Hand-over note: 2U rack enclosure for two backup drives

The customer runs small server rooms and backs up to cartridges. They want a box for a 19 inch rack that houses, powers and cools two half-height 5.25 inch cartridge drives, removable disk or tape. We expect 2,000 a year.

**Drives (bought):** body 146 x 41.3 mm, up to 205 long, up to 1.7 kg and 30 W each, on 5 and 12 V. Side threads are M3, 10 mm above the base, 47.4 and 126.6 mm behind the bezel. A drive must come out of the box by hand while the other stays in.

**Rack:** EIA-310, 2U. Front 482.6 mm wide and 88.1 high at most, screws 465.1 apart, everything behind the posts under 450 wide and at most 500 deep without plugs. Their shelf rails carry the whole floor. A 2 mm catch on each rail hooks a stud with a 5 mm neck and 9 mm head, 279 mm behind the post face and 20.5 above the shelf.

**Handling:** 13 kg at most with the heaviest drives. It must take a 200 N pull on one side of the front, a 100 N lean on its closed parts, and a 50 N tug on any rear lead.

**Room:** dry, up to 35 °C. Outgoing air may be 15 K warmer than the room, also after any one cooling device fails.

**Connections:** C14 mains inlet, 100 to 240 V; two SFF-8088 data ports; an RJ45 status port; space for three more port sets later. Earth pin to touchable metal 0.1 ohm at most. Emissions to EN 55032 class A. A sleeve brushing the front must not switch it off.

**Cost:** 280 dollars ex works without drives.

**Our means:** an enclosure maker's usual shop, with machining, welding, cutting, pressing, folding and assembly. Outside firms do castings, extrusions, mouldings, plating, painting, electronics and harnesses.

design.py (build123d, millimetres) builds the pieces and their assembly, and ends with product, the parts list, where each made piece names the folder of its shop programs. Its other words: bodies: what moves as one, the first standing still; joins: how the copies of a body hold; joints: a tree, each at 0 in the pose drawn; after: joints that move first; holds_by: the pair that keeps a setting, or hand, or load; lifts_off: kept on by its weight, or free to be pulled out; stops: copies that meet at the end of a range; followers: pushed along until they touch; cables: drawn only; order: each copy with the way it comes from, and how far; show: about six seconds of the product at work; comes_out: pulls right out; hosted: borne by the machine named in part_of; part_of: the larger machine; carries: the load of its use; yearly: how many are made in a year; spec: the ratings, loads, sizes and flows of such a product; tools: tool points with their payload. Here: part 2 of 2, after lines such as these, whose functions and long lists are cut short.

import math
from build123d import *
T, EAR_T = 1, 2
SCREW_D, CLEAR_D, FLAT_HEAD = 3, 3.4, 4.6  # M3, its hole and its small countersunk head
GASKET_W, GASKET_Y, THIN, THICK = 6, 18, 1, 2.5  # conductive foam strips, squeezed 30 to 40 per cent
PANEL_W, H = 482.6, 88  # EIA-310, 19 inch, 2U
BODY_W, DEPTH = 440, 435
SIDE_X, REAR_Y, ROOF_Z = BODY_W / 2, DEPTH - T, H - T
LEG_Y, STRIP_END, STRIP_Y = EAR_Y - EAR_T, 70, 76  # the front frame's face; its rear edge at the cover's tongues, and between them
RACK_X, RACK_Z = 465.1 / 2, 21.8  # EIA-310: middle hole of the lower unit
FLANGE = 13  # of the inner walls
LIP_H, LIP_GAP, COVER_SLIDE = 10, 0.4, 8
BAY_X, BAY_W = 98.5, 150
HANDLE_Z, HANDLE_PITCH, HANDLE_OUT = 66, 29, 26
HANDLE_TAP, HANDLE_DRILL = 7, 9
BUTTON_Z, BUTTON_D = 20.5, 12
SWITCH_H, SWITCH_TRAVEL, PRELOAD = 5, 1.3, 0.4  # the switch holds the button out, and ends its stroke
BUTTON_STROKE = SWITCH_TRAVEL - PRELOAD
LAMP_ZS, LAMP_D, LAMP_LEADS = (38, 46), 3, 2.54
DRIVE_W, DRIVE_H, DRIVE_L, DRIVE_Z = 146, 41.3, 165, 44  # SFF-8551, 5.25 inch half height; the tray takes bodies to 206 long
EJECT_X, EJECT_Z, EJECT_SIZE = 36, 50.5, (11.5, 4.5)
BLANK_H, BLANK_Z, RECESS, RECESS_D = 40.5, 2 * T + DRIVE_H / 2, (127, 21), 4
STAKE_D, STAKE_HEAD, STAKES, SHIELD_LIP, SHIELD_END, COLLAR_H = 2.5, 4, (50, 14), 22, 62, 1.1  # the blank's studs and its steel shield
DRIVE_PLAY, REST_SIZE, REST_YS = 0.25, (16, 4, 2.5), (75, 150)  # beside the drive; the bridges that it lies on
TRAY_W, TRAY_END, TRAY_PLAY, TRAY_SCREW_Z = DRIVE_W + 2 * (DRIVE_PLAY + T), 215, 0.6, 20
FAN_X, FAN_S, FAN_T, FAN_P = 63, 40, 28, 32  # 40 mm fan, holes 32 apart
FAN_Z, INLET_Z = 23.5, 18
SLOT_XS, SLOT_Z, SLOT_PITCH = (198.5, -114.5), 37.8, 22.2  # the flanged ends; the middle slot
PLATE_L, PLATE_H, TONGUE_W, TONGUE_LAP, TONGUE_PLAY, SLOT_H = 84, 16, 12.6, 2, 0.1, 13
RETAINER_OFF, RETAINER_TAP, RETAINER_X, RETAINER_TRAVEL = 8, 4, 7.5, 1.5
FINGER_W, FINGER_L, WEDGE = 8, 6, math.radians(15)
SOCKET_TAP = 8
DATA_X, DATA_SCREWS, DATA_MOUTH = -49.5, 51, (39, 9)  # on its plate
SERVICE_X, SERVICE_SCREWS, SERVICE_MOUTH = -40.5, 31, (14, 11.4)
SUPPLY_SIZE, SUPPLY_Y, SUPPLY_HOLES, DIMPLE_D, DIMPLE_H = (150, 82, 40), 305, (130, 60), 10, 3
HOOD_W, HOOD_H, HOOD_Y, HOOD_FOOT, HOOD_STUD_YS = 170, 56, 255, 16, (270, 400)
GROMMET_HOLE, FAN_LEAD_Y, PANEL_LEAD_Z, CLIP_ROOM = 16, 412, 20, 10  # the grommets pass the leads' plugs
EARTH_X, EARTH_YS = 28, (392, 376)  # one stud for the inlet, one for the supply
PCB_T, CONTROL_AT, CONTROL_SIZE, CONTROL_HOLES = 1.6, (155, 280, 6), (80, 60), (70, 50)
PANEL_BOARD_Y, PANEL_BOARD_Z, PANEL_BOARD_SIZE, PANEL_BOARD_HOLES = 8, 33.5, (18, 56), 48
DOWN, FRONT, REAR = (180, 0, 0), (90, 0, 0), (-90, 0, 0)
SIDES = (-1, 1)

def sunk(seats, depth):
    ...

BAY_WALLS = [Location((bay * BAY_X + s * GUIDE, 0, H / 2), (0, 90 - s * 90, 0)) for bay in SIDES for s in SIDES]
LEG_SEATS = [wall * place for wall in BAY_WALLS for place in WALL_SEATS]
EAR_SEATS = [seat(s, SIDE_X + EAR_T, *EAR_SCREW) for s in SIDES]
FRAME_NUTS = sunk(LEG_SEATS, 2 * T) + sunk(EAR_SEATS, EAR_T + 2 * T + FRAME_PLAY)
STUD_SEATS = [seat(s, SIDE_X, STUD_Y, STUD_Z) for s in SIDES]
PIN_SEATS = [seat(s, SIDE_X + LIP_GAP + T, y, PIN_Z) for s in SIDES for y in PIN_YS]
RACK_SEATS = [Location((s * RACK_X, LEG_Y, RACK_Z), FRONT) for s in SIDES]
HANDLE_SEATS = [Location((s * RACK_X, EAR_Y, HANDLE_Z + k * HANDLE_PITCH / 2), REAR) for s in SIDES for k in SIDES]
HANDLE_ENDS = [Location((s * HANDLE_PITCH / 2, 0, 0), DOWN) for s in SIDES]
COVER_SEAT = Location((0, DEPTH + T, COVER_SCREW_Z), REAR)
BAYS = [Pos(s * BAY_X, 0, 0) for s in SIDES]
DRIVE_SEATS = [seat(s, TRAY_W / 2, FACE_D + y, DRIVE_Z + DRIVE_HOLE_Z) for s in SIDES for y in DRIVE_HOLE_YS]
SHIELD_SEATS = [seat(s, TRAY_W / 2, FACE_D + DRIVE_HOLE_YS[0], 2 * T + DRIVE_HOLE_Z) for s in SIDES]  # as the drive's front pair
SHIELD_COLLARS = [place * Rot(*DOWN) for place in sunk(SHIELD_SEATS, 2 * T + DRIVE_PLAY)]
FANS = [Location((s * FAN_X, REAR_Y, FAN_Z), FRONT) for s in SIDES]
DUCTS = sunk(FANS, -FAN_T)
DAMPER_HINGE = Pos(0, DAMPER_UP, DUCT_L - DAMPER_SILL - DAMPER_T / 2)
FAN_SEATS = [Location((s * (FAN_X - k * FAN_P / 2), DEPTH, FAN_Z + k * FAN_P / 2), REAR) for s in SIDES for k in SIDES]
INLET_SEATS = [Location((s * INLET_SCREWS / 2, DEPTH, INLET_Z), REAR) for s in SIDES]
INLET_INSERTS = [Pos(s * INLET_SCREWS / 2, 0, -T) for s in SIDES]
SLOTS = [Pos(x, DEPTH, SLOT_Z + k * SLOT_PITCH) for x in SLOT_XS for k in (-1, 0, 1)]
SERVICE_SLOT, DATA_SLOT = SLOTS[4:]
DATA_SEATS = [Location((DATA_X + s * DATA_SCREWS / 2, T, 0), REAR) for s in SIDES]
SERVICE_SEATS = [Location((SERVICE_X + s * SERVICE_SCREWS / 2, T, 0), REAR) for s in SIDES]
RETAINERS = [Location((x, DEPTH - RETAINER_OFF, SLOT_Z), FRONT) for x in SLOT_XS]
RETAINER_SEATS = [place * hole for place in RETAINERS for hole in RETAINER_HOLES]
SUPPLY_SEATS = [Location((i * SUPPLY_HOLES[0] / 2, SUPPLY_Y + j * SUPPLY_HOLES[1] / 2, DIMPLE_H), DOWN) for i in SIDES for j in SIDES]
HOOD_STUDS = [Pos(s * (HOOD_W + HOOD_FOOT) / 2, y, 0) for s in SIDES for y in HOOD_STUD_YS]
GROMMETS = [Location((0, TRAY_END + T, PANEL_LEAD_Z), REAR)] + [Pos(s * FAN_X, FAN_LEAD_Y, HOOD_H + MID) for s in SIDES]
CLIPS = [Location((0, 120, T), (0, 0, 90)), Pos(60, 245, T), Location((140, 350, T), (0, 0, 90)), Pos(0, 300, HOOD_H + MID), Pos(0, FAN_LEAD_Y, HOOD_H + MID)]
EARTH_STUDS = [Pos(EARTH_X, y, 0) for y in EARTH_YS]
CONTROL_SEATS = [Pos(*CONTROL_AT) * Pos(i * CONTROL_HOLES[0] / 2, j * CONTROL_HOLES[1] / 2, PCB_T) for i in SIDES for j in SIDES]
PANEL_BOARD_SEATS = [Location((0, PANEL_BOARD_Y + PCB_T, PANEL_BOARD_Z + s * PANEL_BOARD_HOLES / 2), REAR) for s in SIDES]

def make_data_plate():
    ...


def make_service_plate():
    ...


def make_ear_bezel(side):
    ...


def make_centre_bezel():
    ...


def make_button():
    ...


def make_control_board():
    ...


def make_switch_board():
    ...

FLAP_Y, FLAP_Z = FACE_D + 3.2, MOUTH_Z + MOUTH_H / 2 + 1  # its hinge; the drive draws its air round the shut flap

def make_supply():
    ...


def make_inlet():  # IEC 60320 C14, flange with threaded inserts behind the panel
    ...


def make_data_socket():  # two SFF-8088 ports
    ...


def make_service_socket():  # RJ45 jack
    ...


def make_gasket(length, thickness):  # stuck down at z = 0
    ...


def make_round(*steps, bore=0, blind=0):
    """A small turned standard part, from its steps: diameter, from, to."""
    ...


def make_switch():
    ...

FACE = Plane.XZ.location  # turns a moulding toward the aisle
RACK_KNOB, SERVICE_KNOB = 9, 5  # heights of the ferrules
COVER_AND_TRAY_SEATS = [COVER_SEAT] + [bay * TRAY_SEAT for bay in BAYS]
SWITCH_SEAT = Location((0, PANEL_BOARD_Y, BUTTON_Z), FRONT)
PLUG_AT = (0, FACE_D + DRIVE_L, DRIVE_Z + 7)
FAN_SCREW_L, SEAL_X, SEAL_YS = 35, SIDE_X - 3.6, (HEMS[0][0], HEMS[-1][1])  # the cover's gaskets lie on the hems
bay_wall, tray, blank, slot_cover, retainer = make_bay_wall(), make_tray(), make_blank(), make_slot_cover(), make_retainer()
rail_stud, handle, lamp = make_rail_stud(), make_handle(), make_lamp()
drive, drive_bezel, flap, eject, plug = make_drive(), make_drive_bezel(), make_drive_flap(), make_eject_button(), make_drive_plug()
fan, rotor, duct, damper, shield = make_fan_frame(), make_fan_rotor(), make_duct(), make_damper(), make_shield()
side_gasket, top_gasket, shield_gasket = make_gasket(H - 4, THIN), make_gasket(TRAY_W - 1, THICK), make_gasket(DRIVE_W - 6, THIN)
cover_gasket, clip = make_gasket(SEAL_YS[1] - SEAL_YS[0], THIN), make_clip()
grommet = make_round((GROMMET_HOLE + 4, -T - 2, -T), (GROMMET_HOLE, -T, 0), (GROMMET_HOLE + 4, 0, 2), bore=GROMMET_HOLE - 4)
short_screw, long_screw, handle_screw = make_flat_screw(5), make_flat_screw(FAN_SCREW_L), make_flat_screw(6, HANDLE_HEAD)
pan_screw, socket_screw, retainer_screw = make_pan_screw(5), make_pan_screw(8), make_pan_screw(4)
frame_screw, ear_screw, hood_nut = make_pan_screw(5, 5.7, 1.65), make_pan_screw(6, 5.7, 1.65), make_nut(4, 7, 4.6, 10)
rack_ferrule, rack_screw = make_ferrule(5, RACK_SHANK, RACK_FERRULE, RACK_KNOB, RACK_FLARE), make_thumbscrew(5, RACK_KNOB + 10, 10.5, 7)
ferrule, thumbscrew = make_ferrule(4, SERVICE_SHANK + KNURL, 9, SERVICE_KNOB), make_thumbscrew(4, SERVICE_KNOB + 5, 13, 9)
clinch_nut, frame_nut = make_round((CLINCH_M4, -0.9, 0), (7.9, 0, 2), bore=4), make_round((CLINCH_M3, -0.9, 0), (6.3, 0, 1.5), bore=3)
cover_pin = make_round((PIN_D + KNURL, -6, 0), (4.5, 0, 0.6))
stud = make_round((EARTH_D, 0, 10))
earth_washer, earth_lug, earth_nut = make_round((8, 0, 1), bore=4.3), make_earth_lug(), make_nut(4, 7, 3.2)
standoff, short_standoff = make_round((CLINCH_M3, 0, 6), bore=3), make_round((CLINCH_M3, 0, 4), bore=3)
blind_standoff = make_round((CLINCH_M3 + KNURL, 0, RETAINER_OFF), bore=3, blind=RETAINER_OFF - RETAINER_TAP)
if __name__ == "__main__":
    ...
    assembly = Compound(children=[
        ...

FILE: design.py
        *[place * grommet for place in GROMMETS],  # Grommet
        *[place * clip for place in CLIPS],  # Cable clip
        *[wall * Location((0, GASKET_Y, 0), (0, -90, 0)) * side_gasket for wall in BAY_WALLS],  # Side gasket
        *[bay * Location((0, GASKET_Y, ROOF_Z), DOWN) * top_gasket for bay in BAYS],  # Top gasket
        *[bay * Pos(0, GASKET_Y - GASKET_W, BLANK_Z + DRIVE_H / 2) * shield_gasket for bay in BAYS],  # Shield gasket

        *[Location((s * SEAL_X, sum(SEAL_YS) / 2, ROOF_Z), (180, 0, 90)) * cover_gasket for s in SIDES],  # Cover gasket
        Location((0, DEPTH - 7, ROOF_Z), DOWN) * make_gasket(2 * SEAL_X, THIN),  # Rear gasket-1
        *[place * rail_stud for place in STUD_SEATS],  # Rail stud
        *[place * cover_pin for place in PIN_SEATS],  # Cover pin
        Pos(0, 0, H / 2) * FACE * make_ear_bezel(-1),  # Left bezel-1
        Pos(0, 0, H / 2) * FACE * make_ear_bezel(1),  # Right bezel-1
        Pos(0, 0, H / 2) * FACE * make_centre_bezel(),  # Centre bezel-1
        Pos(0, 0, BUTTON_Z) * FACE * make_button(),  # Power button-1
        *[Pos(s * RACK_X, LEG_Y, HANDLE_Z) * FACE * Rot(0, 0, 90) * handle for s in SIDES],  # Handle
        *[place * handle_screw for place in HANDLE_SEATS],  # Handle screw
        *[place * rack_ferrule for place in RACK_SEATS],  # Rack ferrule
        *[place * rack_screw for place in sunk(RACK_SEATS, -RACK_KNOB)],  # Rack thumbscrew
        *[place * frame_screw for place in LEG_SEATS],  # Frame screw
        *[place * ear_screw for place in EAR_SEATS],  # Ear screw
        *[place * Rot(*DOWN) * frame_nut for place in FRAME_NUTS],  # Frame nut
        *[place * ferrule for place in COVER_AND_TRAY_SEATS],  # Ferrule
        *[place * thumbscrew for place in sunk(COVER_AND_TRAY_SEATS, -SERVICE_KNOB)],  # Thumbscrew
        *[place * Rot(*DOWN) * clinch_nut for place in sunk(COVER_AND_TRAY_SEATS, 2 * T)],  # Clinch nut
        *[bay * tray for bay in BAYS],  # Drive tray
        *[bay * Pos(0, 0, BLANK_Z) * FACE * blank for bay in BAYS],  # Bay blank
        *[bay * shield for bay in BAYS],  # Blank shield
        *[bay * place * short_screw for bay in BAYS for place in SHIELD_SEATS],  # Shield screw
        *[bay * drive for bay in BAYS],  # Drive
        *[bay * drive_bezel for bay in BAYS],  # Drive bezel
        *[bay * flap for bay in BAYS],  # Drive flap
        *[bay * eject for bay in BAYS],  # Eject button
        *[bay * Pos(*PLUG_AT) * plug for bay in BAYS],  # Drive plug
        *[bay * place * short_screw for bay in BAYS for place in DRIVE_SEATS],  # Drive screw
        *[place * fan for place in FANS],  # Fan frame
        *[place * Pos(0, 0, FAN_T / 2) * rotor for place in FANS],  # Fan rotor
        *[place * long_screw for place in FAN_SEATS],  # Fan screw
        *[place * duct for place in DUCTS],  # Fan duct
        *[place * DAMPER_HINGE * damper for place in DUCTS],  # Backflow flap
        Location((0, DEPTH, INLET_Z), (90, 180, 0)) * make_inlet(),  # Mains inlet-1
        *[place * short_screw for place in INLET_SEATS],  # Inlet screw
        *[place * slot_cover for place in SLOTS[:4]],  # Slot cover
        DATA_SLOT * make_data_plate(),  # Data plate-1
        DATA_SLOT * make_data_socket(),  # Data socket-1
        SERVICE_SLOT * make_service_plate(),  # Service plate-1
        SERVICE_SLOT * make_service_socket(),  # Service socket-1
        *[place * socket_screw for place in [DATA_SLOT * p for p in DATA_SEATS] + [SERVICE_SLOT * p for p in SERVICE_SEATS]],  # Socket screw
        *[place * retainer for place in RETAINERS],  # Slot retainer
        *[place * blind_standoff for place in sunk(RETAINER_SEATS, RETAINER_OFF + T)],  # Retainer standoff
        *[place * retainer_screw for place in RETAINER_SEATS],  # Retainer screw
        Pos(0, SUPPLY_Y, DIMPLE_H + T) * make_supply(),  # Power supply-1
        *[place * pan_screw for place in SUPPLY_SEATS],  # Supply screw
        *[place * stud for place in HOOD_STUDS],  # Hood stud
        *[place * hood_nut for place in sunk(HOOD_STUDS, -2 * T)],  # Hood nut
        *[place * stud for place in EARTH_STUDS],  # Earth stud
        *[place * earth_washer for place in sunk(EARTH_STUDS, -T)],  # Earth washer
        *[place * Rot(0, 0, 180) * earth_lug for place in sunk(EARTH_STUDS, -T - 1)],  # Earth lug
        *[place * earth_nut for place in sunk(EARTH_STUDS, -T - 1.75)],  # Earth nut
        Pos(*CONTROL_AT) * make_control_board(),  # Control board-1
        *[place * standoff for place in sunk(CONTROL_SEATS, CONTROL_AT[2] + PCB_T)],  # Board standoff
        *[place * pan_screw for place in CONTROL_SEATS + PANEL_BOARD_SEATS],  # Board screw
        Pos(0, PANEL_BOARD_Y + PCB_T, PANEL_BOARD_Z) * FACE * make_switch_board(),  # Switch board-1
        *[place * short_standoff for place in sunk(PANEL_BOARD_SEATS, PANEL_BOARD_Y + PCB_T - LEG_Y)],  # Frame standoff
        SWITCH_SEAT * make_switch(),  # Switch-1
        SWITCH_SEAT * make_round((3.5, 2.3 + BUTTON_STROKE, SWITCH_H - PRELOAD)),  # Switch plunger-1
        Pos(0, PANEL_BOARD_Y - 2.4, LAMP_ZS[0]) * FACE * lamp,  # Power lamp-1
        Pos(0, PANEL_BOARD_Y - 2.4, LAMP_ZS[1]) * FACE * lamp,  # Fault lamp-1
    ])


# ---- The product
def copies(name, *numbers):
    return [f"{name}-{n}" for n in (range(1, numbers[0] + 1) if len(numbers) == 1 else range(numbers[0], numbers[1] + 1))]


def made(folder, material="galvanised steel DX51D", finish="zinc steel", **more):
    return {"folder": folder, "material": material, "finish": finish, **more}


def bought(name, material, finish, grams, **more):
    return {"bought": name, "material": material, "finish": finish, "grams": grams, **more}

def threads(seats, d, depth, male=False, start=0, pitch=None):
    pitch = pitch or {3: 0.5, 4: 0.7, 5: 0.8}[d]
    return [{"male": male, "d": d, "pitch": pitch, "from": (p * Pos(0, 0, -start)).position, "to": (p * Pos(0, 0, -depth)).position} for p in seats]


def flat_screw(length, kind="countersunk screw", pitch=None):
    return bought(f"{kind} M3 x {length}, small head {FLAT_HEAD} x 0.8", "steel", "zinc steel", round(0.06 * length + 0.1, 1),
                  threads=threads([Pos()], 3, length, True, 0.8, pitch))


def gasket(thickness, grams):
    return bought(f"EMI gasket, conductive fabric over foam, {GASKET_W} x {thickness}, self-adhesive, cut to length", "foam", "grey fabric", grams)

def put(names, *path, **more):
    return {"put": [names] if isinstance(names, str) else names, "path": path, **more}


def cable(d, colour, *points):
    return {"d": d, "finish": f"{colour} plastic", "through": [p if len(p) == 3 else ["frame", *p] for p in points]}


def harness(colours, *points):
    """Single cores side by side, one for each pin of a header."""
    def shifted(k, n):
        (x, y, z), way = points[n]
        aside = 1.3 * (k - (len(colours.split()) - 1) / 2)
        return ((x + 2.5 * k, y, z) if n in (0, len(points) - 1) else (x + aside, y, z) if way in (Z, BACK_Z) else (x, y, z + aside)), way
    return [cable(1.2, colour, *[shifted(k, n) for n in range(len(points))]) for k, colour in enumerate(colours.split())]


def in_clip(n, way, aside=0):
    return tuple((CLIPS[n - 1] * Pos(0, aside, 1.5 + CLIP_ROOM / 2)).position), way


def per_bay(entries):
    return [entry for n, s in enumerate(SIDES, 1) for entry in entries(n, s * BAY_X)]


BLACK, PAINT = "#303033 plastic", "#303033 paint"
DRIVE = "RDX removable disk dock, 5.25 inch half height, SATA, 5 V and 12 V, 15 W"  # bays, supply and cooling are rated for tape drives of 30 W and 1.7 kg
FAN = "fan 40 x 28, 12 V 11 W, 28 CFM, 790 Pa, PWM, with speed signal"  # both run at 60 per cent, or one alone at full speed
RACK_SCREW, THUMBSCREW = "captive panel screw M5, flare-mounted, black knob", "captive panel screw M4, self-clinching, float 0.6, blue knob"
SWITCH = "long-travel tactile switch, surface mount, 6 x 6 x 5, travel 1.3, 3.5 N"
PAN_SCREW, STUD = {"bought": "ISO7045 M3x5"}, {"bought": "STUD M4x10"}
X, Y, Z = (1, 0, 0), (0, 1, 0), (0, 0, 1)
BACK_X, BACK_Y, BACK_Z = (-1, 0, 0), (0, -1, 0), (0, 0, -1)
ABOVE, BELOW, AHEAD, BEHIND = (0, 0, 100), (0, 0, -20), (0, -60, 0), (0, 60, 0)
INSIDE = ((0, -30, 0), ABOVE)  # off the rear panel, then up
SUPPLY_FRONT, SUPPLY_REAR = SUPPLY_Y - SUPPLY_SIZE[1] / 2, SUPPLY_Y + SUPPLY_SIZE[1] / 2 + 10
PLUG_END, BOARD_TOP = PLUG_AT[1] + 14, CONTROL_AT[2] + PCB_T
HEADERS = {"supply": (-26, -23), "panel": (8, -23), "fan 1": (-26, 23), "fan 2": (-11, 23), "service": (22, 23)}  # on the control board
PANEL_HEADER_Z = 30
UNDONE = 6 * 360  # a blue screw has left its nut


def header(name):
    return (CONTROL_AT[0] + HEADERS[name][0], CONTROL_AT[1] + HEADERS[name][1], BOARD_TOP), BACK_Z


product = {
    "name": "2U rack enclosure for two backup drives",
    "yearly": 2000,
    "part_of": "19 inch rack",
    "pieces": {
        "Pan": made("pan"),
        "Left ear": made("left_ear"),
        "Right ear": made("right_ear"),
        "Rear panel": made("rear_panel"),
        "Bay wall": made("bay_wall"),
        "Cross wall": made("cross_wall"),
        "Front frame": made("front_frame", "steel DC01", PAINT),
        "Cover": made("cover"),
        "Supply hood": made("hood"),
        "Drive tray": made("tray"),
        "Blank shield": made("shield", threads=threads(sunk(SHIELD_COLLARS, -COLLAR_H), 3, COLLAR_H + T)),
        "Slot cover": made("slot_cover"),
        "Data plate": made("data_plate"),
        "Service plate": made("service_plate"),
        "Slot retainer": made("retainer"),
        "Rail stud": made("rail_stud", "cold-heading steel C10C", set=True),
        "Handle": made("handle", "mild steel S235", "black paint", threads=threads(HANDLE_ENDS, 3, HANDLE_TAP)),
        "Left bezel": made("left_bezel", "PC-ABS V0", BLACK),
        "Right bezel": made("right_bezel", "PC-ABS V0", BLACK),
        "Centre bezel": made("centre_bezel", "PC-ABS V0", BLACK),
        "Bay blank": made("blank", "PC-ABS V0", BLACK, set=True),
        "Fan duct": made("duct", "PC-ABS V0", BLACK),
        "Backflow flap": made("damper", "PC-ABS V0", BLACK, flexible=True),
        "Power button": made("button", "PC-ABS V0", BLACK),
        "Control board": made("control_board", "FR4", "green"),
        "Switch board": made("switch_board", "FR4", "green"),
        "Drive": bought(DRIVE, "steel", "zinc steel", 620, threads=threads(sunk(DRIVE_SEATS, T + DRIVE_PLAY), 3, 5)),
        "Drive bezel": bought(DRIVE, "ABS V0", BLACK, 25),
        "Drive flap": bought(DRIVE, "ABS V0", BLACK, 4),
        "Eject button": bought(DRIVE, "PC", "grey plastic", 0.3),
        "Drive plug": bought("SFF-8482 cable plug, data and power", "PBT-GF30 V0", "black plastic", 9),
        "Power supply": bought("enclosed power supply 100-240 V, 150 W, fused, 12 V 8 A, 5 V 10 A, 12 V standby 2 A, remote on", "steel", "zinc steel", 650,
                               threads=threads([Pos(0, -SUPPLY_Y, -DIMPLE_H) * p for p in SUPPLY_SEATS], 3, 5)),
        "Mains inlet": bought("IEC appliance inlet C14, 10 A 250 V, rear flange with M3 inserts", "PA6 V0", "black plastic", 12, threads=threads(INLET_INSERTS, 3, 4)),
        "Data socket": bought("dual SFF-8088 panel socket, 6 Gb/s", "zinc", "nickel", 45, inside="black plastic", threads=threads(DATA_SEATS, 3, T + SOCKET_TAP, start=T)),
        "Service socket": bought("RJ45 panel jack with lead", "PBT-GF30 V0", "black plastic", 8, threads=threads(SERVICE_SEATS, 3, T + SOCKET_TAP, start=T)),
        "Fan frame": bought(FAN, "PBT-GF30 V0", "black plastic", 28),
        "Fan rotor": bought(FAN, "PBT-GF30 V0", "dark grey plastic", 20),
        "Rack ferrule": bought(RACK_SCREW, "steel", "blackened steel", 5, set=True),
        "Rack thumbscrew": bought(RACK_SCREW, "steel", "black paint", 6, hosted=True, threads=threads([Pos()], 5, RACK_KNOB + 10, True, RACK_KNOB + 2)),
        "Ferrule": bought(THUMBSCREW, "steel", "zinc steel", 2),
        "Thumbscrew": bought(THUMBSCREW, "steel", "#6f8fd8 plastic", 3, threads=threads([Pos()], 4, SERVICE_KNOB + 5, True, SERVICE_KNOB)),
        "Cover pin": bought("self-clinching pin 2.5 x 6", "steel", "blackened steel", 0.3),
        "Retainer standoff": bought("self-clinching standoff M3 x 8, blind", "steel", "zinc steel", 0.7, threads=threads([Pos(0, 0, RETAINER_OFF)], 3, RETAINER_TAP)),
        "Edge trim": bought("self-adhesive edge guard for 1 mm sheet, cut to length", "PA6 V0", "black plastic", 3),
        "Grommet": bought("rubber grommet for a 16 mm hole, 16 x 12, 1 mm panel", "rubber", "black rubber", 1.2, flexible=True),
        "Cable clip": bought("self-adhesive cable clip 16 x 16, for bundles to 10", "PA6 V0", "white plastic", 0.8),
        "Side gasket": gasket(THIN, 0.2), "Top gasket": gasket(THICK, 0.6), "Shield gasket": gasket(THIN, 0.3),
        "Cover gasket": gasket(THIN, 0.7), "Rear gasket": gasket(THIN, 0.9),
        "Hood nut": bought("serrated flange nut M4, class 8, zinc plated", "steel", "zinc steel", 1.5, threads=threads([Pos(0, 0, 4.6)], 4, 4.6)),  # its teeth bond the hood
        "Earth washer": bought("toothed lock washer DIN 6798 A 4.3", "spring steel", "zinc steel", 0.2),
        "Earth lug": bought("crimp ring terminal M4, 0.5-1.5 mm2", "copper", "tin", 0.6),
        "Switch": bought(SWITCH, "PA6", "black plastic", 0.25),
        "Switch plunger": bought(SWITCH, "acetal (POM)", "grey plastic", 0.03),
        "Power lamp": {"bought": "LED 3", "finish": "#1d3a22 plastic"},
        "Fault lamp": {"bought": "LED 3", "finish": "#45300f plastic"},
        # Drive, handle and supply screws go in with thread locker
        "Drive screw": flat_screw(5), "Shield screw": flat_screw(5), "Inlet screw": flat_screw(5),
        "Fan screw": flat_screw(FAN_SCREW_L, "countersunk thread-forming screw for plastics", -1.3),
        "Frame screw": {"bought": "ISO7380 M3x5"}, "Ear screw": {"bought": "ISO7380 M3x6"}, "Handle screw": {"bought": "ISO10642 M3x6"},
        "Socket screw": {"bought": "ISO7045 M3x8"}, "Retainer screw": {"bought": "ISO7045 M3x4"}, "Supply screw": PAN_SCREW, "Board screw": PAN_SCREW,
        "Earth nut": {"bought": "ISO4032 M4"}, "Frame nut": {"bought": "CLINCH M3"},
        "Hood stud": STUD, "Earth stud": STUD, "Clinch nut": {"bought": "CLINCH M4"},
        "Board standoff": {"bought": "STANDOFF M3x6"}, "Frame standoff": {"bought": "STANDOFF M3x4"},
    },
    "bodies": {
        "frame": [],
        "cover": ["Cover-1", "Ferrule-1", *copies("Cover pin", 4), *copies("Cover gasket", 2), "Rear gasket-1"],
        "cover screw": ["Thumbscrew-1"],
        "button": ["Power button-1"],
        "plunger": ["Switch plunger-1"],
        **dict(per_bay(lambda n, x: [
            (f"tray {n}", [f"{name}-{n}" for name in ("Drive tray", "Bay blank", "Blank shield", "Shield gasket", "Drive", "Drive bezel")]
             + [f"Clinch nut-{n + 1}", *copies("Drive screw", 4 * n - 3, 4 * n), *copies("Shield screw", 2 * n - 1, 2 * n)]),
            (f"plug {n}", [f"Drive plug-{n}"]), (f"damper {n}", [f"Backflow flap-{n}"]),
            (f"tray screw {n}", [f"Thumbscrew-{n + 1}"]), (f"flap {n}", [f"Drive flap-{n}"]), (f"eject {n}", [f"Eject button-{n}"]),
            (f"rack screw {n}", [f"Rack thumbscrew-{n}"]), (f"rotor {n}", [f"Fan rotor-{n}"])])),
    },
    "joins": [
        *[[name, "Pan-1", "weld"] for name in ("Left ear-1", "Right ear-1", "Rear panel-1", "Cross wall-1", *copies("Bay wall", 4))],  # spot welds
        *[[name, "Cross wall-1", "weld"] for name in copies("Bay wall", 4)],
        *[[name, "Pan-1", "stake"] for name in copies("Rail stud", 2)],
        ["Rack ferrule-1", "Left ear-1", "stake"], ["Rack ferrule-2", "Right ear-1", "stake"],
        *[[name, "Supply hood-1", "glue"] for name in ("Edge trim-1", *copies("Cable clip", 4, 5))],
        *[[name, "Pan-1", "glue"] for name in copies("Cable clip", 3)],
        *[[f"Side gasket-{n}", f"Bay wall-{n}", "glue"] for n in range(1, 5)],
        *[[name, "Cover-1", "glue"] for name in (*copies("Cover gasket", 2), "Rear gasket-1")],
        *[[name, "Pan-1", "press"] for name in (*copies("Earth stud", 2), *copies("Hood stud", 4), *copies("Board standoff", 4))],
        *[[name, "Rear panel-1", "press"] for name in ("Clinch nut-1", *copies("Retainer standoff", 4))],
        *[[name, f"Bay wall-{k // 2 + 1}", "press"] for k, name in enumerate(copies("Frame nut", 8))],
        *[[name, "Front frame-1", "press"] for name in copies("Frame nut", 9, 10) + copies("Frame standoff", 2)],
        *[[name, "Cover-1", "press"] for name in ("Ferrule-1", *copies("Cover pin", 4))],
        *[[f"{name} bezel-1", host, "snap"] for name in ("Left", "Centre", "Right") for host in ("Front frame-1", "Pan-1")],
        *[[name, "Switch board-1", "solder"] for name in ("Switch-1", "Power lamp-1", "Fault lamp-1")],
        *per_bay(lambda n, x: [[f"Ferrule-{n + 1}", "Cross wall-1", "press"], [f"Clinch nut-{n + 1}", f"Drive tray-{n}", "press"],
                               [f"Bay blank-{n}", f"Blank shield-{n}", "stake"], [f"Shield gasket-{n}", f"Blank shield-{n}", "glue"],
                               [f"Top gasket-{n}", "Front frame-1", "glue"]]),
    ],
    "joints": [
        {"name": "cover", "type": "slide", "on": "frame", "moves": "cover", "at": [0, DEPTH, H], "axis": Y, "range": [0, COVER_SLIDE],
         "lifts_off": True, "after": {"cover screw": UNDONE}},
        # Captive in the cover's tab: it leaves its nut, and rides back with the cover
        {"name": "cover screw", "type": "screw", "on": "cover", "moves": "cover screw", "at": COVER_SEAT.position, "axis": Y, "pitch": 0.7, "range": [0, UNDONE], "comes_out": True},
        {"name": "button", "type": "slide", "on": "frame", "moves": "button", "at": [0, 0, BUTTON_Z], "axis": Y, "range": [0, BUTTON_STROKE]},
        {"name": "plunger", "type": "slide", "on": "frame", "moves": "plunger", "at": [0, LEG_Y, BUTTON_Z], "axis": Y, "range": [0, BUTTON_STROKE]},
        *per_bay(lambda n, x: [
            {"name": f"tray {n}", "type": "slide", "on": "frame", "moves": f"tray {n}", "at": [x, 0, H / 2], "axis": BACK_Y, "range": [0, 225],
             "comes_out": True, "after": {f"plug {n}": 10, f"tray screw {n}": UNDONE}},
            # With the cover off, the plug is pulled and the tray's screw undone; that leaves its nut and stays captive in the cross wall
            {"name": f"plug {n}", "type": "slide", "on": f"tray {n}", "moves": f"plug {n}", "at": [x, *PLUG_AT[1:]], "axis": Y, "range": [0, 10], "comes_out": True},
            {"name": f"tray screw {n}", "type": "screw", "on": "frame", "moves": f"tray screw {n}", "at": [x, TRAY_END, TRAY_SCREW_Z], "axis": Y,
             "pitch": 0.7, "range": [0, UNDONE], "comes_out": True},
            # The cartridge opens it, and a spring inside the drive shuts it
            {"name": f"flap {n}", "type": "hinge", "on": f"tray {n}", "moves": f"flap {n}", "at": [x, FLAP_Y, FLAP_Z], "axis": X, "range": [0, 90], "holds_by": "hand"},
            {"name": f"eject {n}", "type": "slide", "on": f"tray {n}", "moves": f"eject {n}", "at": [x + EJECT_X, 0, EJECT_Z], "axis": Y, "range": [0, 0.6]},
            {"name": f"rack screw {n}", "type": "screw", "on": "frame", "moves": f"rack screw {n}", "at": RACK_SEATS[n - 1].position, "axis": BACK_Y,
             "pitch": 0.8, "range": [0, 3600], "hosted": True},
            {"name": f"fan {n}", "type": "hinge", "on": "frame", "moves": f"rotor {n}", "at": FANS[n - 1].position, "axis": Y},
            {"name": f"damper {n}", "type": "hinge", "on": "frame", "moves": f"damper {n}", "at": (DUCTS[n - 1] * DAMPER_HINGE).position, "axis": X,
             "range": [0, 94], "holds_by": "load"}]),
    ],
    "stops": [
        {"joint": "cover", "at": 0, "between": ["Cover-1", "Rear panel-1"]},
        {"joint": "cover", "at": COVER_SLIDE, "between": ["Cover pin-1", "Pan-1"]},
        {"joint": "button", "at": 0, "between": ["Power button-1", "Centre bezel-1"]},
        {"joint": "button", "at": BUTTON_STROKE, "between": ["Power button-1", "Switch plunger-1"]},  # the plunger bottoms in the switch
        *per_bay(lambda n, x: [{"joint": f"tray {n}", "at": 0, "between": [f"Drive tray-{n}", "Cross wall-1"]},
                               {"joint": f"damper {n}", "at": 0, "between": [f"Backflow flap-{n}", f"Fan duct-{n}"]}]),
    ],
    "followers": [{"joint": "plunger", "between": ["Switch plunger-1", "Power button-1"], "toward": -1}],
    "cables": [
        cable(2.4, "brown", ((7, DEPTH - 25, INLET_Z - 2), BACK_Y), ((-25, SUPPLY_REAR, 14), BACK_Y)),  # line: the left pin, seen from behind
        cable(2.4, "blue", ((-7, DEPTH - 25, INLET_Z - 2), BACK_Y), ((-35, SUPPLY_REAR, 14), BACK_Y)),
        cable(2.4, "#9acd32", ((0, DEPTH - 25, INLET_Z + 2), BACK_Y), ((-6, 400, 10), BACK_Z), ((EARTH_X - 17, EARTH_YS[0], T + 2.65), X)),
        cable(2.4, "#9acd32", ((-15, SUPPLY_REAR, 14), Y), ((-5, 373, 7), X), ((EARTH_X - 17, EARTH_YS[1], T + 2.65), X)),
        *harness("violet black green yellow", ((55, SUPPLY_FRONT, 14), BACK_Y), ((80, 245, 22), X), ((118, 250, 30), X), header("supply")),
        *harness("black red white green orange", ((-5, PANEL_BOARD_Y + PCB_T, PANEL_HEADER_Z), Y), in_clip(1, Y), ((0, TRAY_END, PANEL_LEAD_Z), Y),
                 ((25, 245, 10), X), in_clip(2, X), ((150, 243, 28), X), header("panel")),
        # The fans' leads leave straight through the hood's roof, away from the mains wiring and the rotors
        *harness("black red yellow blue", ((-FAN_X - 4, FAN_LEAD_Y, FAN_Z + FAN_S / 2), Z), ((-FAN_X, FAN_LEAD_Y, HOOD_H + 2), Z), ((-45, FAN_LEAD_Y, 68), X),
                 in_clip(5, X), ((95, 395, 62), (1, -1, 0)), in_clip(3, BACK_Y, 2), ((132, 318, 26), BACK_Y), header("fan 1")),
        *harness("black red yellow blue", ((FAN_X - 4, FAN_LEAD_Y, FAN_Z + FAN_S / 2), Z), ((FAN_X, FAN_LEAD_Y, HOOD_H + 2), Z), ((100, 405, 64), X),
                 in_clip(3, BACK_Y, -2), ((146, 318, 26), BACK_Y), header("fan 2")),
        *per_bay(lambda n, x: [cable(5, "red", ((x / 5, SUPPLY_FRONT, 14), BACK_Y), ((x * 0.75, 228, 48), BACK_Y), (f"plug {n}", (x * 0.88, PLUG_END, PLUG_AT[2]), BACK_Y))]),
        cable(5, "black", ("plug 1", (-BAY_X - 2, PLUG_END, PLUG_AT[2]), Y), ((-150, 300, 66), Y), ((SLOT_XS[1] + DATA_X - 10, DEPTH - 42, SLOT_Z + SLOT_PITCH), Y)),
        cable(5, "black", ("plug 2", (BAY_X - 2, PLUG_END, PLUG_AT[2]), Y), ((85, 255, 68), (-1, 2, 0)), in_clip(4, BACK_X, -2.2), ((-110, 320, 66), (-1, 1, 0)),
              ((SLOT_XS[1] + DATA_X + 10, DEPTH - 42, SLOT_Z + SLOT_PITCH), Y)),
        # The service socket gives the controller's status line, RS-232
        cable(4, "grey", ((SLOT_XS[1] + SERVICE_X, DEPTH - 28, SLOT_Z), BACK_Y), ((-130, 320, 50), (1, -1, 1)), ((-85, 297, 64), X), in_clip(4, X, -2.7),
              ((95, 310, 62), X), ((165, 312, 40), X), header("service")),
    ],
    "order": [
        {"put": ["Pan-1"]},
        put([*copies("Earth stud", 2), *copies("Hood stud", 4), *copies("Board standoff", 4)], BELOW),
        put("Rail stud-1", (-30, 0, 0)), put("Rail stud-2", (30, 0, 0)),
        {"group": "rear", "steps": [{"put": ["Rear panel-1"]}, put("Clinch nut-1", AHEAD), put(copies("Retainer standoff", 4), BEHIND)]},
        *[{"group": f"wall {n}", "steps": [{"put": [f"Bay wall-{n}"]}, put(copies("Frame nut", 2 * n - 1, 2 * n), (0, 10, 0), (30 * (-1) ** n, 0, 0))]}
          for n in range(1, 5)],
        {"group": "cross wall", "steps": [{"put": ["Cross wall-1"]}, *[put([f"Ferrule-{n}", f"Thumbscrew-{n}"], BEHIND) for n in (2, 3)]]},
        *[{"group": f"ear {n}", "steps": [{"put": [name]}, put([f"Rack ferrule-{n}", f"Rack thumbscrew-{n}"], AHEAD)]}
          for n, name in enumerate(("Left ear-1", "Right ear-1"), 1)],
        put("@rear", ABOVE), *[put(f"@wall {n}", ABOVE) for n in range(1, 5)], put("@cross wall", ABOVE),
        put("@ear 1", (-30, 0, 0)), put("@ear 2", (30, 0, 0)),
        put(copies("Side gasket", 4)[::2], (5, 0, 0), ABOVE), put(copies("Side gasket", 4)[1::2], (-5, 0, 0), ABOVE),
        put("Grommet-1", BEHIND), put(copies("Cable clip", 3), ABOVE),
        put("Mains inlet-1", *INSIDE), put(copies("Inlet screw", 2), BEHIND),
        *per_bay(lambda n, x: [
            {"group": f"duct {n}", "steps": [{"put": [f"Fan duct-{n}"]}, put(f"Backflow flap-{n}", BEHIND)]},
            put([f"Fan frame-{n}", f"Fan rotor-{n}"], *INSIDE), put(f"@duct {n}", ABOVE)]),
        put(copies("Fan screw", 4), BEHIND),
        put([*copies("Slot cover", 4), "Data plate-1", "Service plate-1"], (TONGUE_LAP + 0.2, 0, 0), BEHIND),
        put(copies("Slot retainer", 2), (FINGER_L - RETAINER_TRAVEL + 0.3, 0, 0), (0, -30, 0), (-10, 0, 0), ABOVE), put(copies("Retainer screw", 4), *INSIDE),
        put("Service socket-1", *INSIDE), put("Data socket-1", *INSIDE), put(copies("Socket screw", 4), BEHIND),
        *[put(copies(f"Earth {name}", 2), ABOVE) for name in ("washer", "lug", "nut")],
        put("Power supply-1", ABOVE), put(copies("Supply screw", 4), BELOW),
        put("Control board-1", ABOVE), put(copies("Board screw", 4), ABOVE),
        {"group": "hood", "steps": [{"put": ["Supply hood-1"]}, put("Edge trim-1", AHEAD), put([*copies("Grommet", 2, 3), *copies("Cable clip", 4, 5)], ABOVE)]},
        put("@hood", (0, 0, 10), (0, -FLANGE - 2, 0), ABOVE), put(copies("Hood nut", 4), ABOVE),
        {"group": "switch board", "steps": [{"put": ["Switch board-1"]}, put(["Switch-1", "Switch plunger-1"], AHEAD), put(["Power lamp-1", "Fault lamp-1"], AHEAD)]},
        {"group": "front", "steps": [
            {"put": ["Front frame-1"]}, put(copies("Frame standoff", 2), AHEAD), put("Frame nut-9", (10, 0, 0), (0, 0, -90)), put("Frame nut-10", (-10, 0, 0), (0, 0, -90)),
            put(copies("Top gasket", 2), (0, 0, -90)), put("@switch board", (0, 90, 0)), put(copies("Board screw", 5, 6), (0, 90, 0))]},
        put("@front", (0, -100, 0)), put(copies("Frame screw", 8), AHEAD), put("Ear screw-1", (-30, 0, 0)), put("Ear screw-2", (30, 0, 0)),
        put("Power button-1", AHEAD), put(["Left bezel-1", "Centre bezel-1", "Right bezel-1"], AHEAD),
        put(copies("Handle", 2), AHEAD), put(copies("Handle screw", 4), (0, 440, 0)),
        *per_bay(lambda n, x: [
            {"group": f"blank {n}", "steps": [{"put": [f"Blank shield-{n}"]}, put(f"Bay blank-{n}", AHEAD), put(f"Shield gasket-{n}", ABOVE)]},
            {"group": f"tray {n}", "steps": [
                {"put": [f"Drive tray-{n}"]}, put(f"Clinch nut-{n + 1}", AHEAD, ABOVE), put(f"@blank {n}", (0, -70, 0)),
                put(f"Shield screw-{2 * n - 1}", (-30, 0, 0)), put(f"Shield screw-{2 * n}", (30, 0, 0)),
                put([f"{name}-{n}" for name in ("Drive", "Drive bezel", "Drive flap", "Eject button")], ABOVE),
                put(copies("Drive screw", 4 * n - 3, 4 * n - 2), (-30, 0, 0)), put(copies("Drive screw", 4 * n - 1, 4 * n), (30, 0, 0))]},
            put(f"@tray {n}", (0, -240, 0))]),
        put(copies("Drive plug", 2), (0, 10, 0), ABOVE),
        {"group": "cover", "steps": [{"put": ["Cover-1"]}, put(copies("Cover pin", 2), (-30, 0, 0)), put(copies("Cover pin", 3, 4), (30, 0, 0)),
                                     put(["Ferrule-1", "Thumbscrew-1"], BEHIND), put([*copies("Cover gasket", 2), "Rear gasket-1"], (0, 0, -2), (0, -20, 0), BELOW)]},
        put("@cover", (0, COVER_SLIDE - 0.5, 0), ABOVE),
    ],

    "show": [
        {"move": {"button": BUTTON_STROKE}, "seconds": 0.4},
        {"move": {"fan 1": 360, "fan 2": 360, "damper 1": 70, "damper 2": 70}, "light": True, "seconds": 1},
        {"move": {"button": 0, "flap 1": 90, "fan 1": 1080, "fan 2": 1080}, "light": True, "seconds": 1},
        {"move": {"flap 2": 90, "fan 1": 1800, "fan 2": 1800}, "light": True, "seconds": 1},
        {"move": {"eject 1": 0.6, "eject 2": 0.6, "fan 1": 2160, "fan 2": 2160}, "light": True, "seconds": 0.5},
        {"move": {"eject 1": 0, "eject 2": 0, "flap 1": 0, "flap 2": 0, "fan 1": 2880, "fan 2": 2880}, "light": True, "seconds": 1},
        {"move": {"damper 1": 0, "damper 2": 0, "cover screw": UNDONE}, "light": False, "seconds": 0.8},
        {"move": {"cover": COVER_SLIDE}, "seconds": 0.5},
    ],
    "carries": [{"on": [name], "newtons": 17} for name in copies("Drive tray", 2)],  # the heaviest tape drive

    "spec": {
        "size": [PANEL_W, None, H], "grams": 9500, "volts": 230, "watts": 85,
        "mates": [["Left ear-1", "rack 19 2U"], ["Mains inlet-1", "C14"], ["Service socket-1", "RJ45 jack"], ["Fan frame-1", "fan 40"]],
        "swap": {"pull": BACK_Y, "grip": "Handle-1", "release": "rack screw 1", "tools": False, "undo": copies("Rack thumbscrew", 2)},
        "air": {"in": BACK_Y, "watts": 85, "rise": 15},
        "loads": [{"on": "Handle-1", "newtons": 200, "way": BACK_Y}, {"on": "Bay blank-1", "newtons": 100, "way": Y}],
    },
}
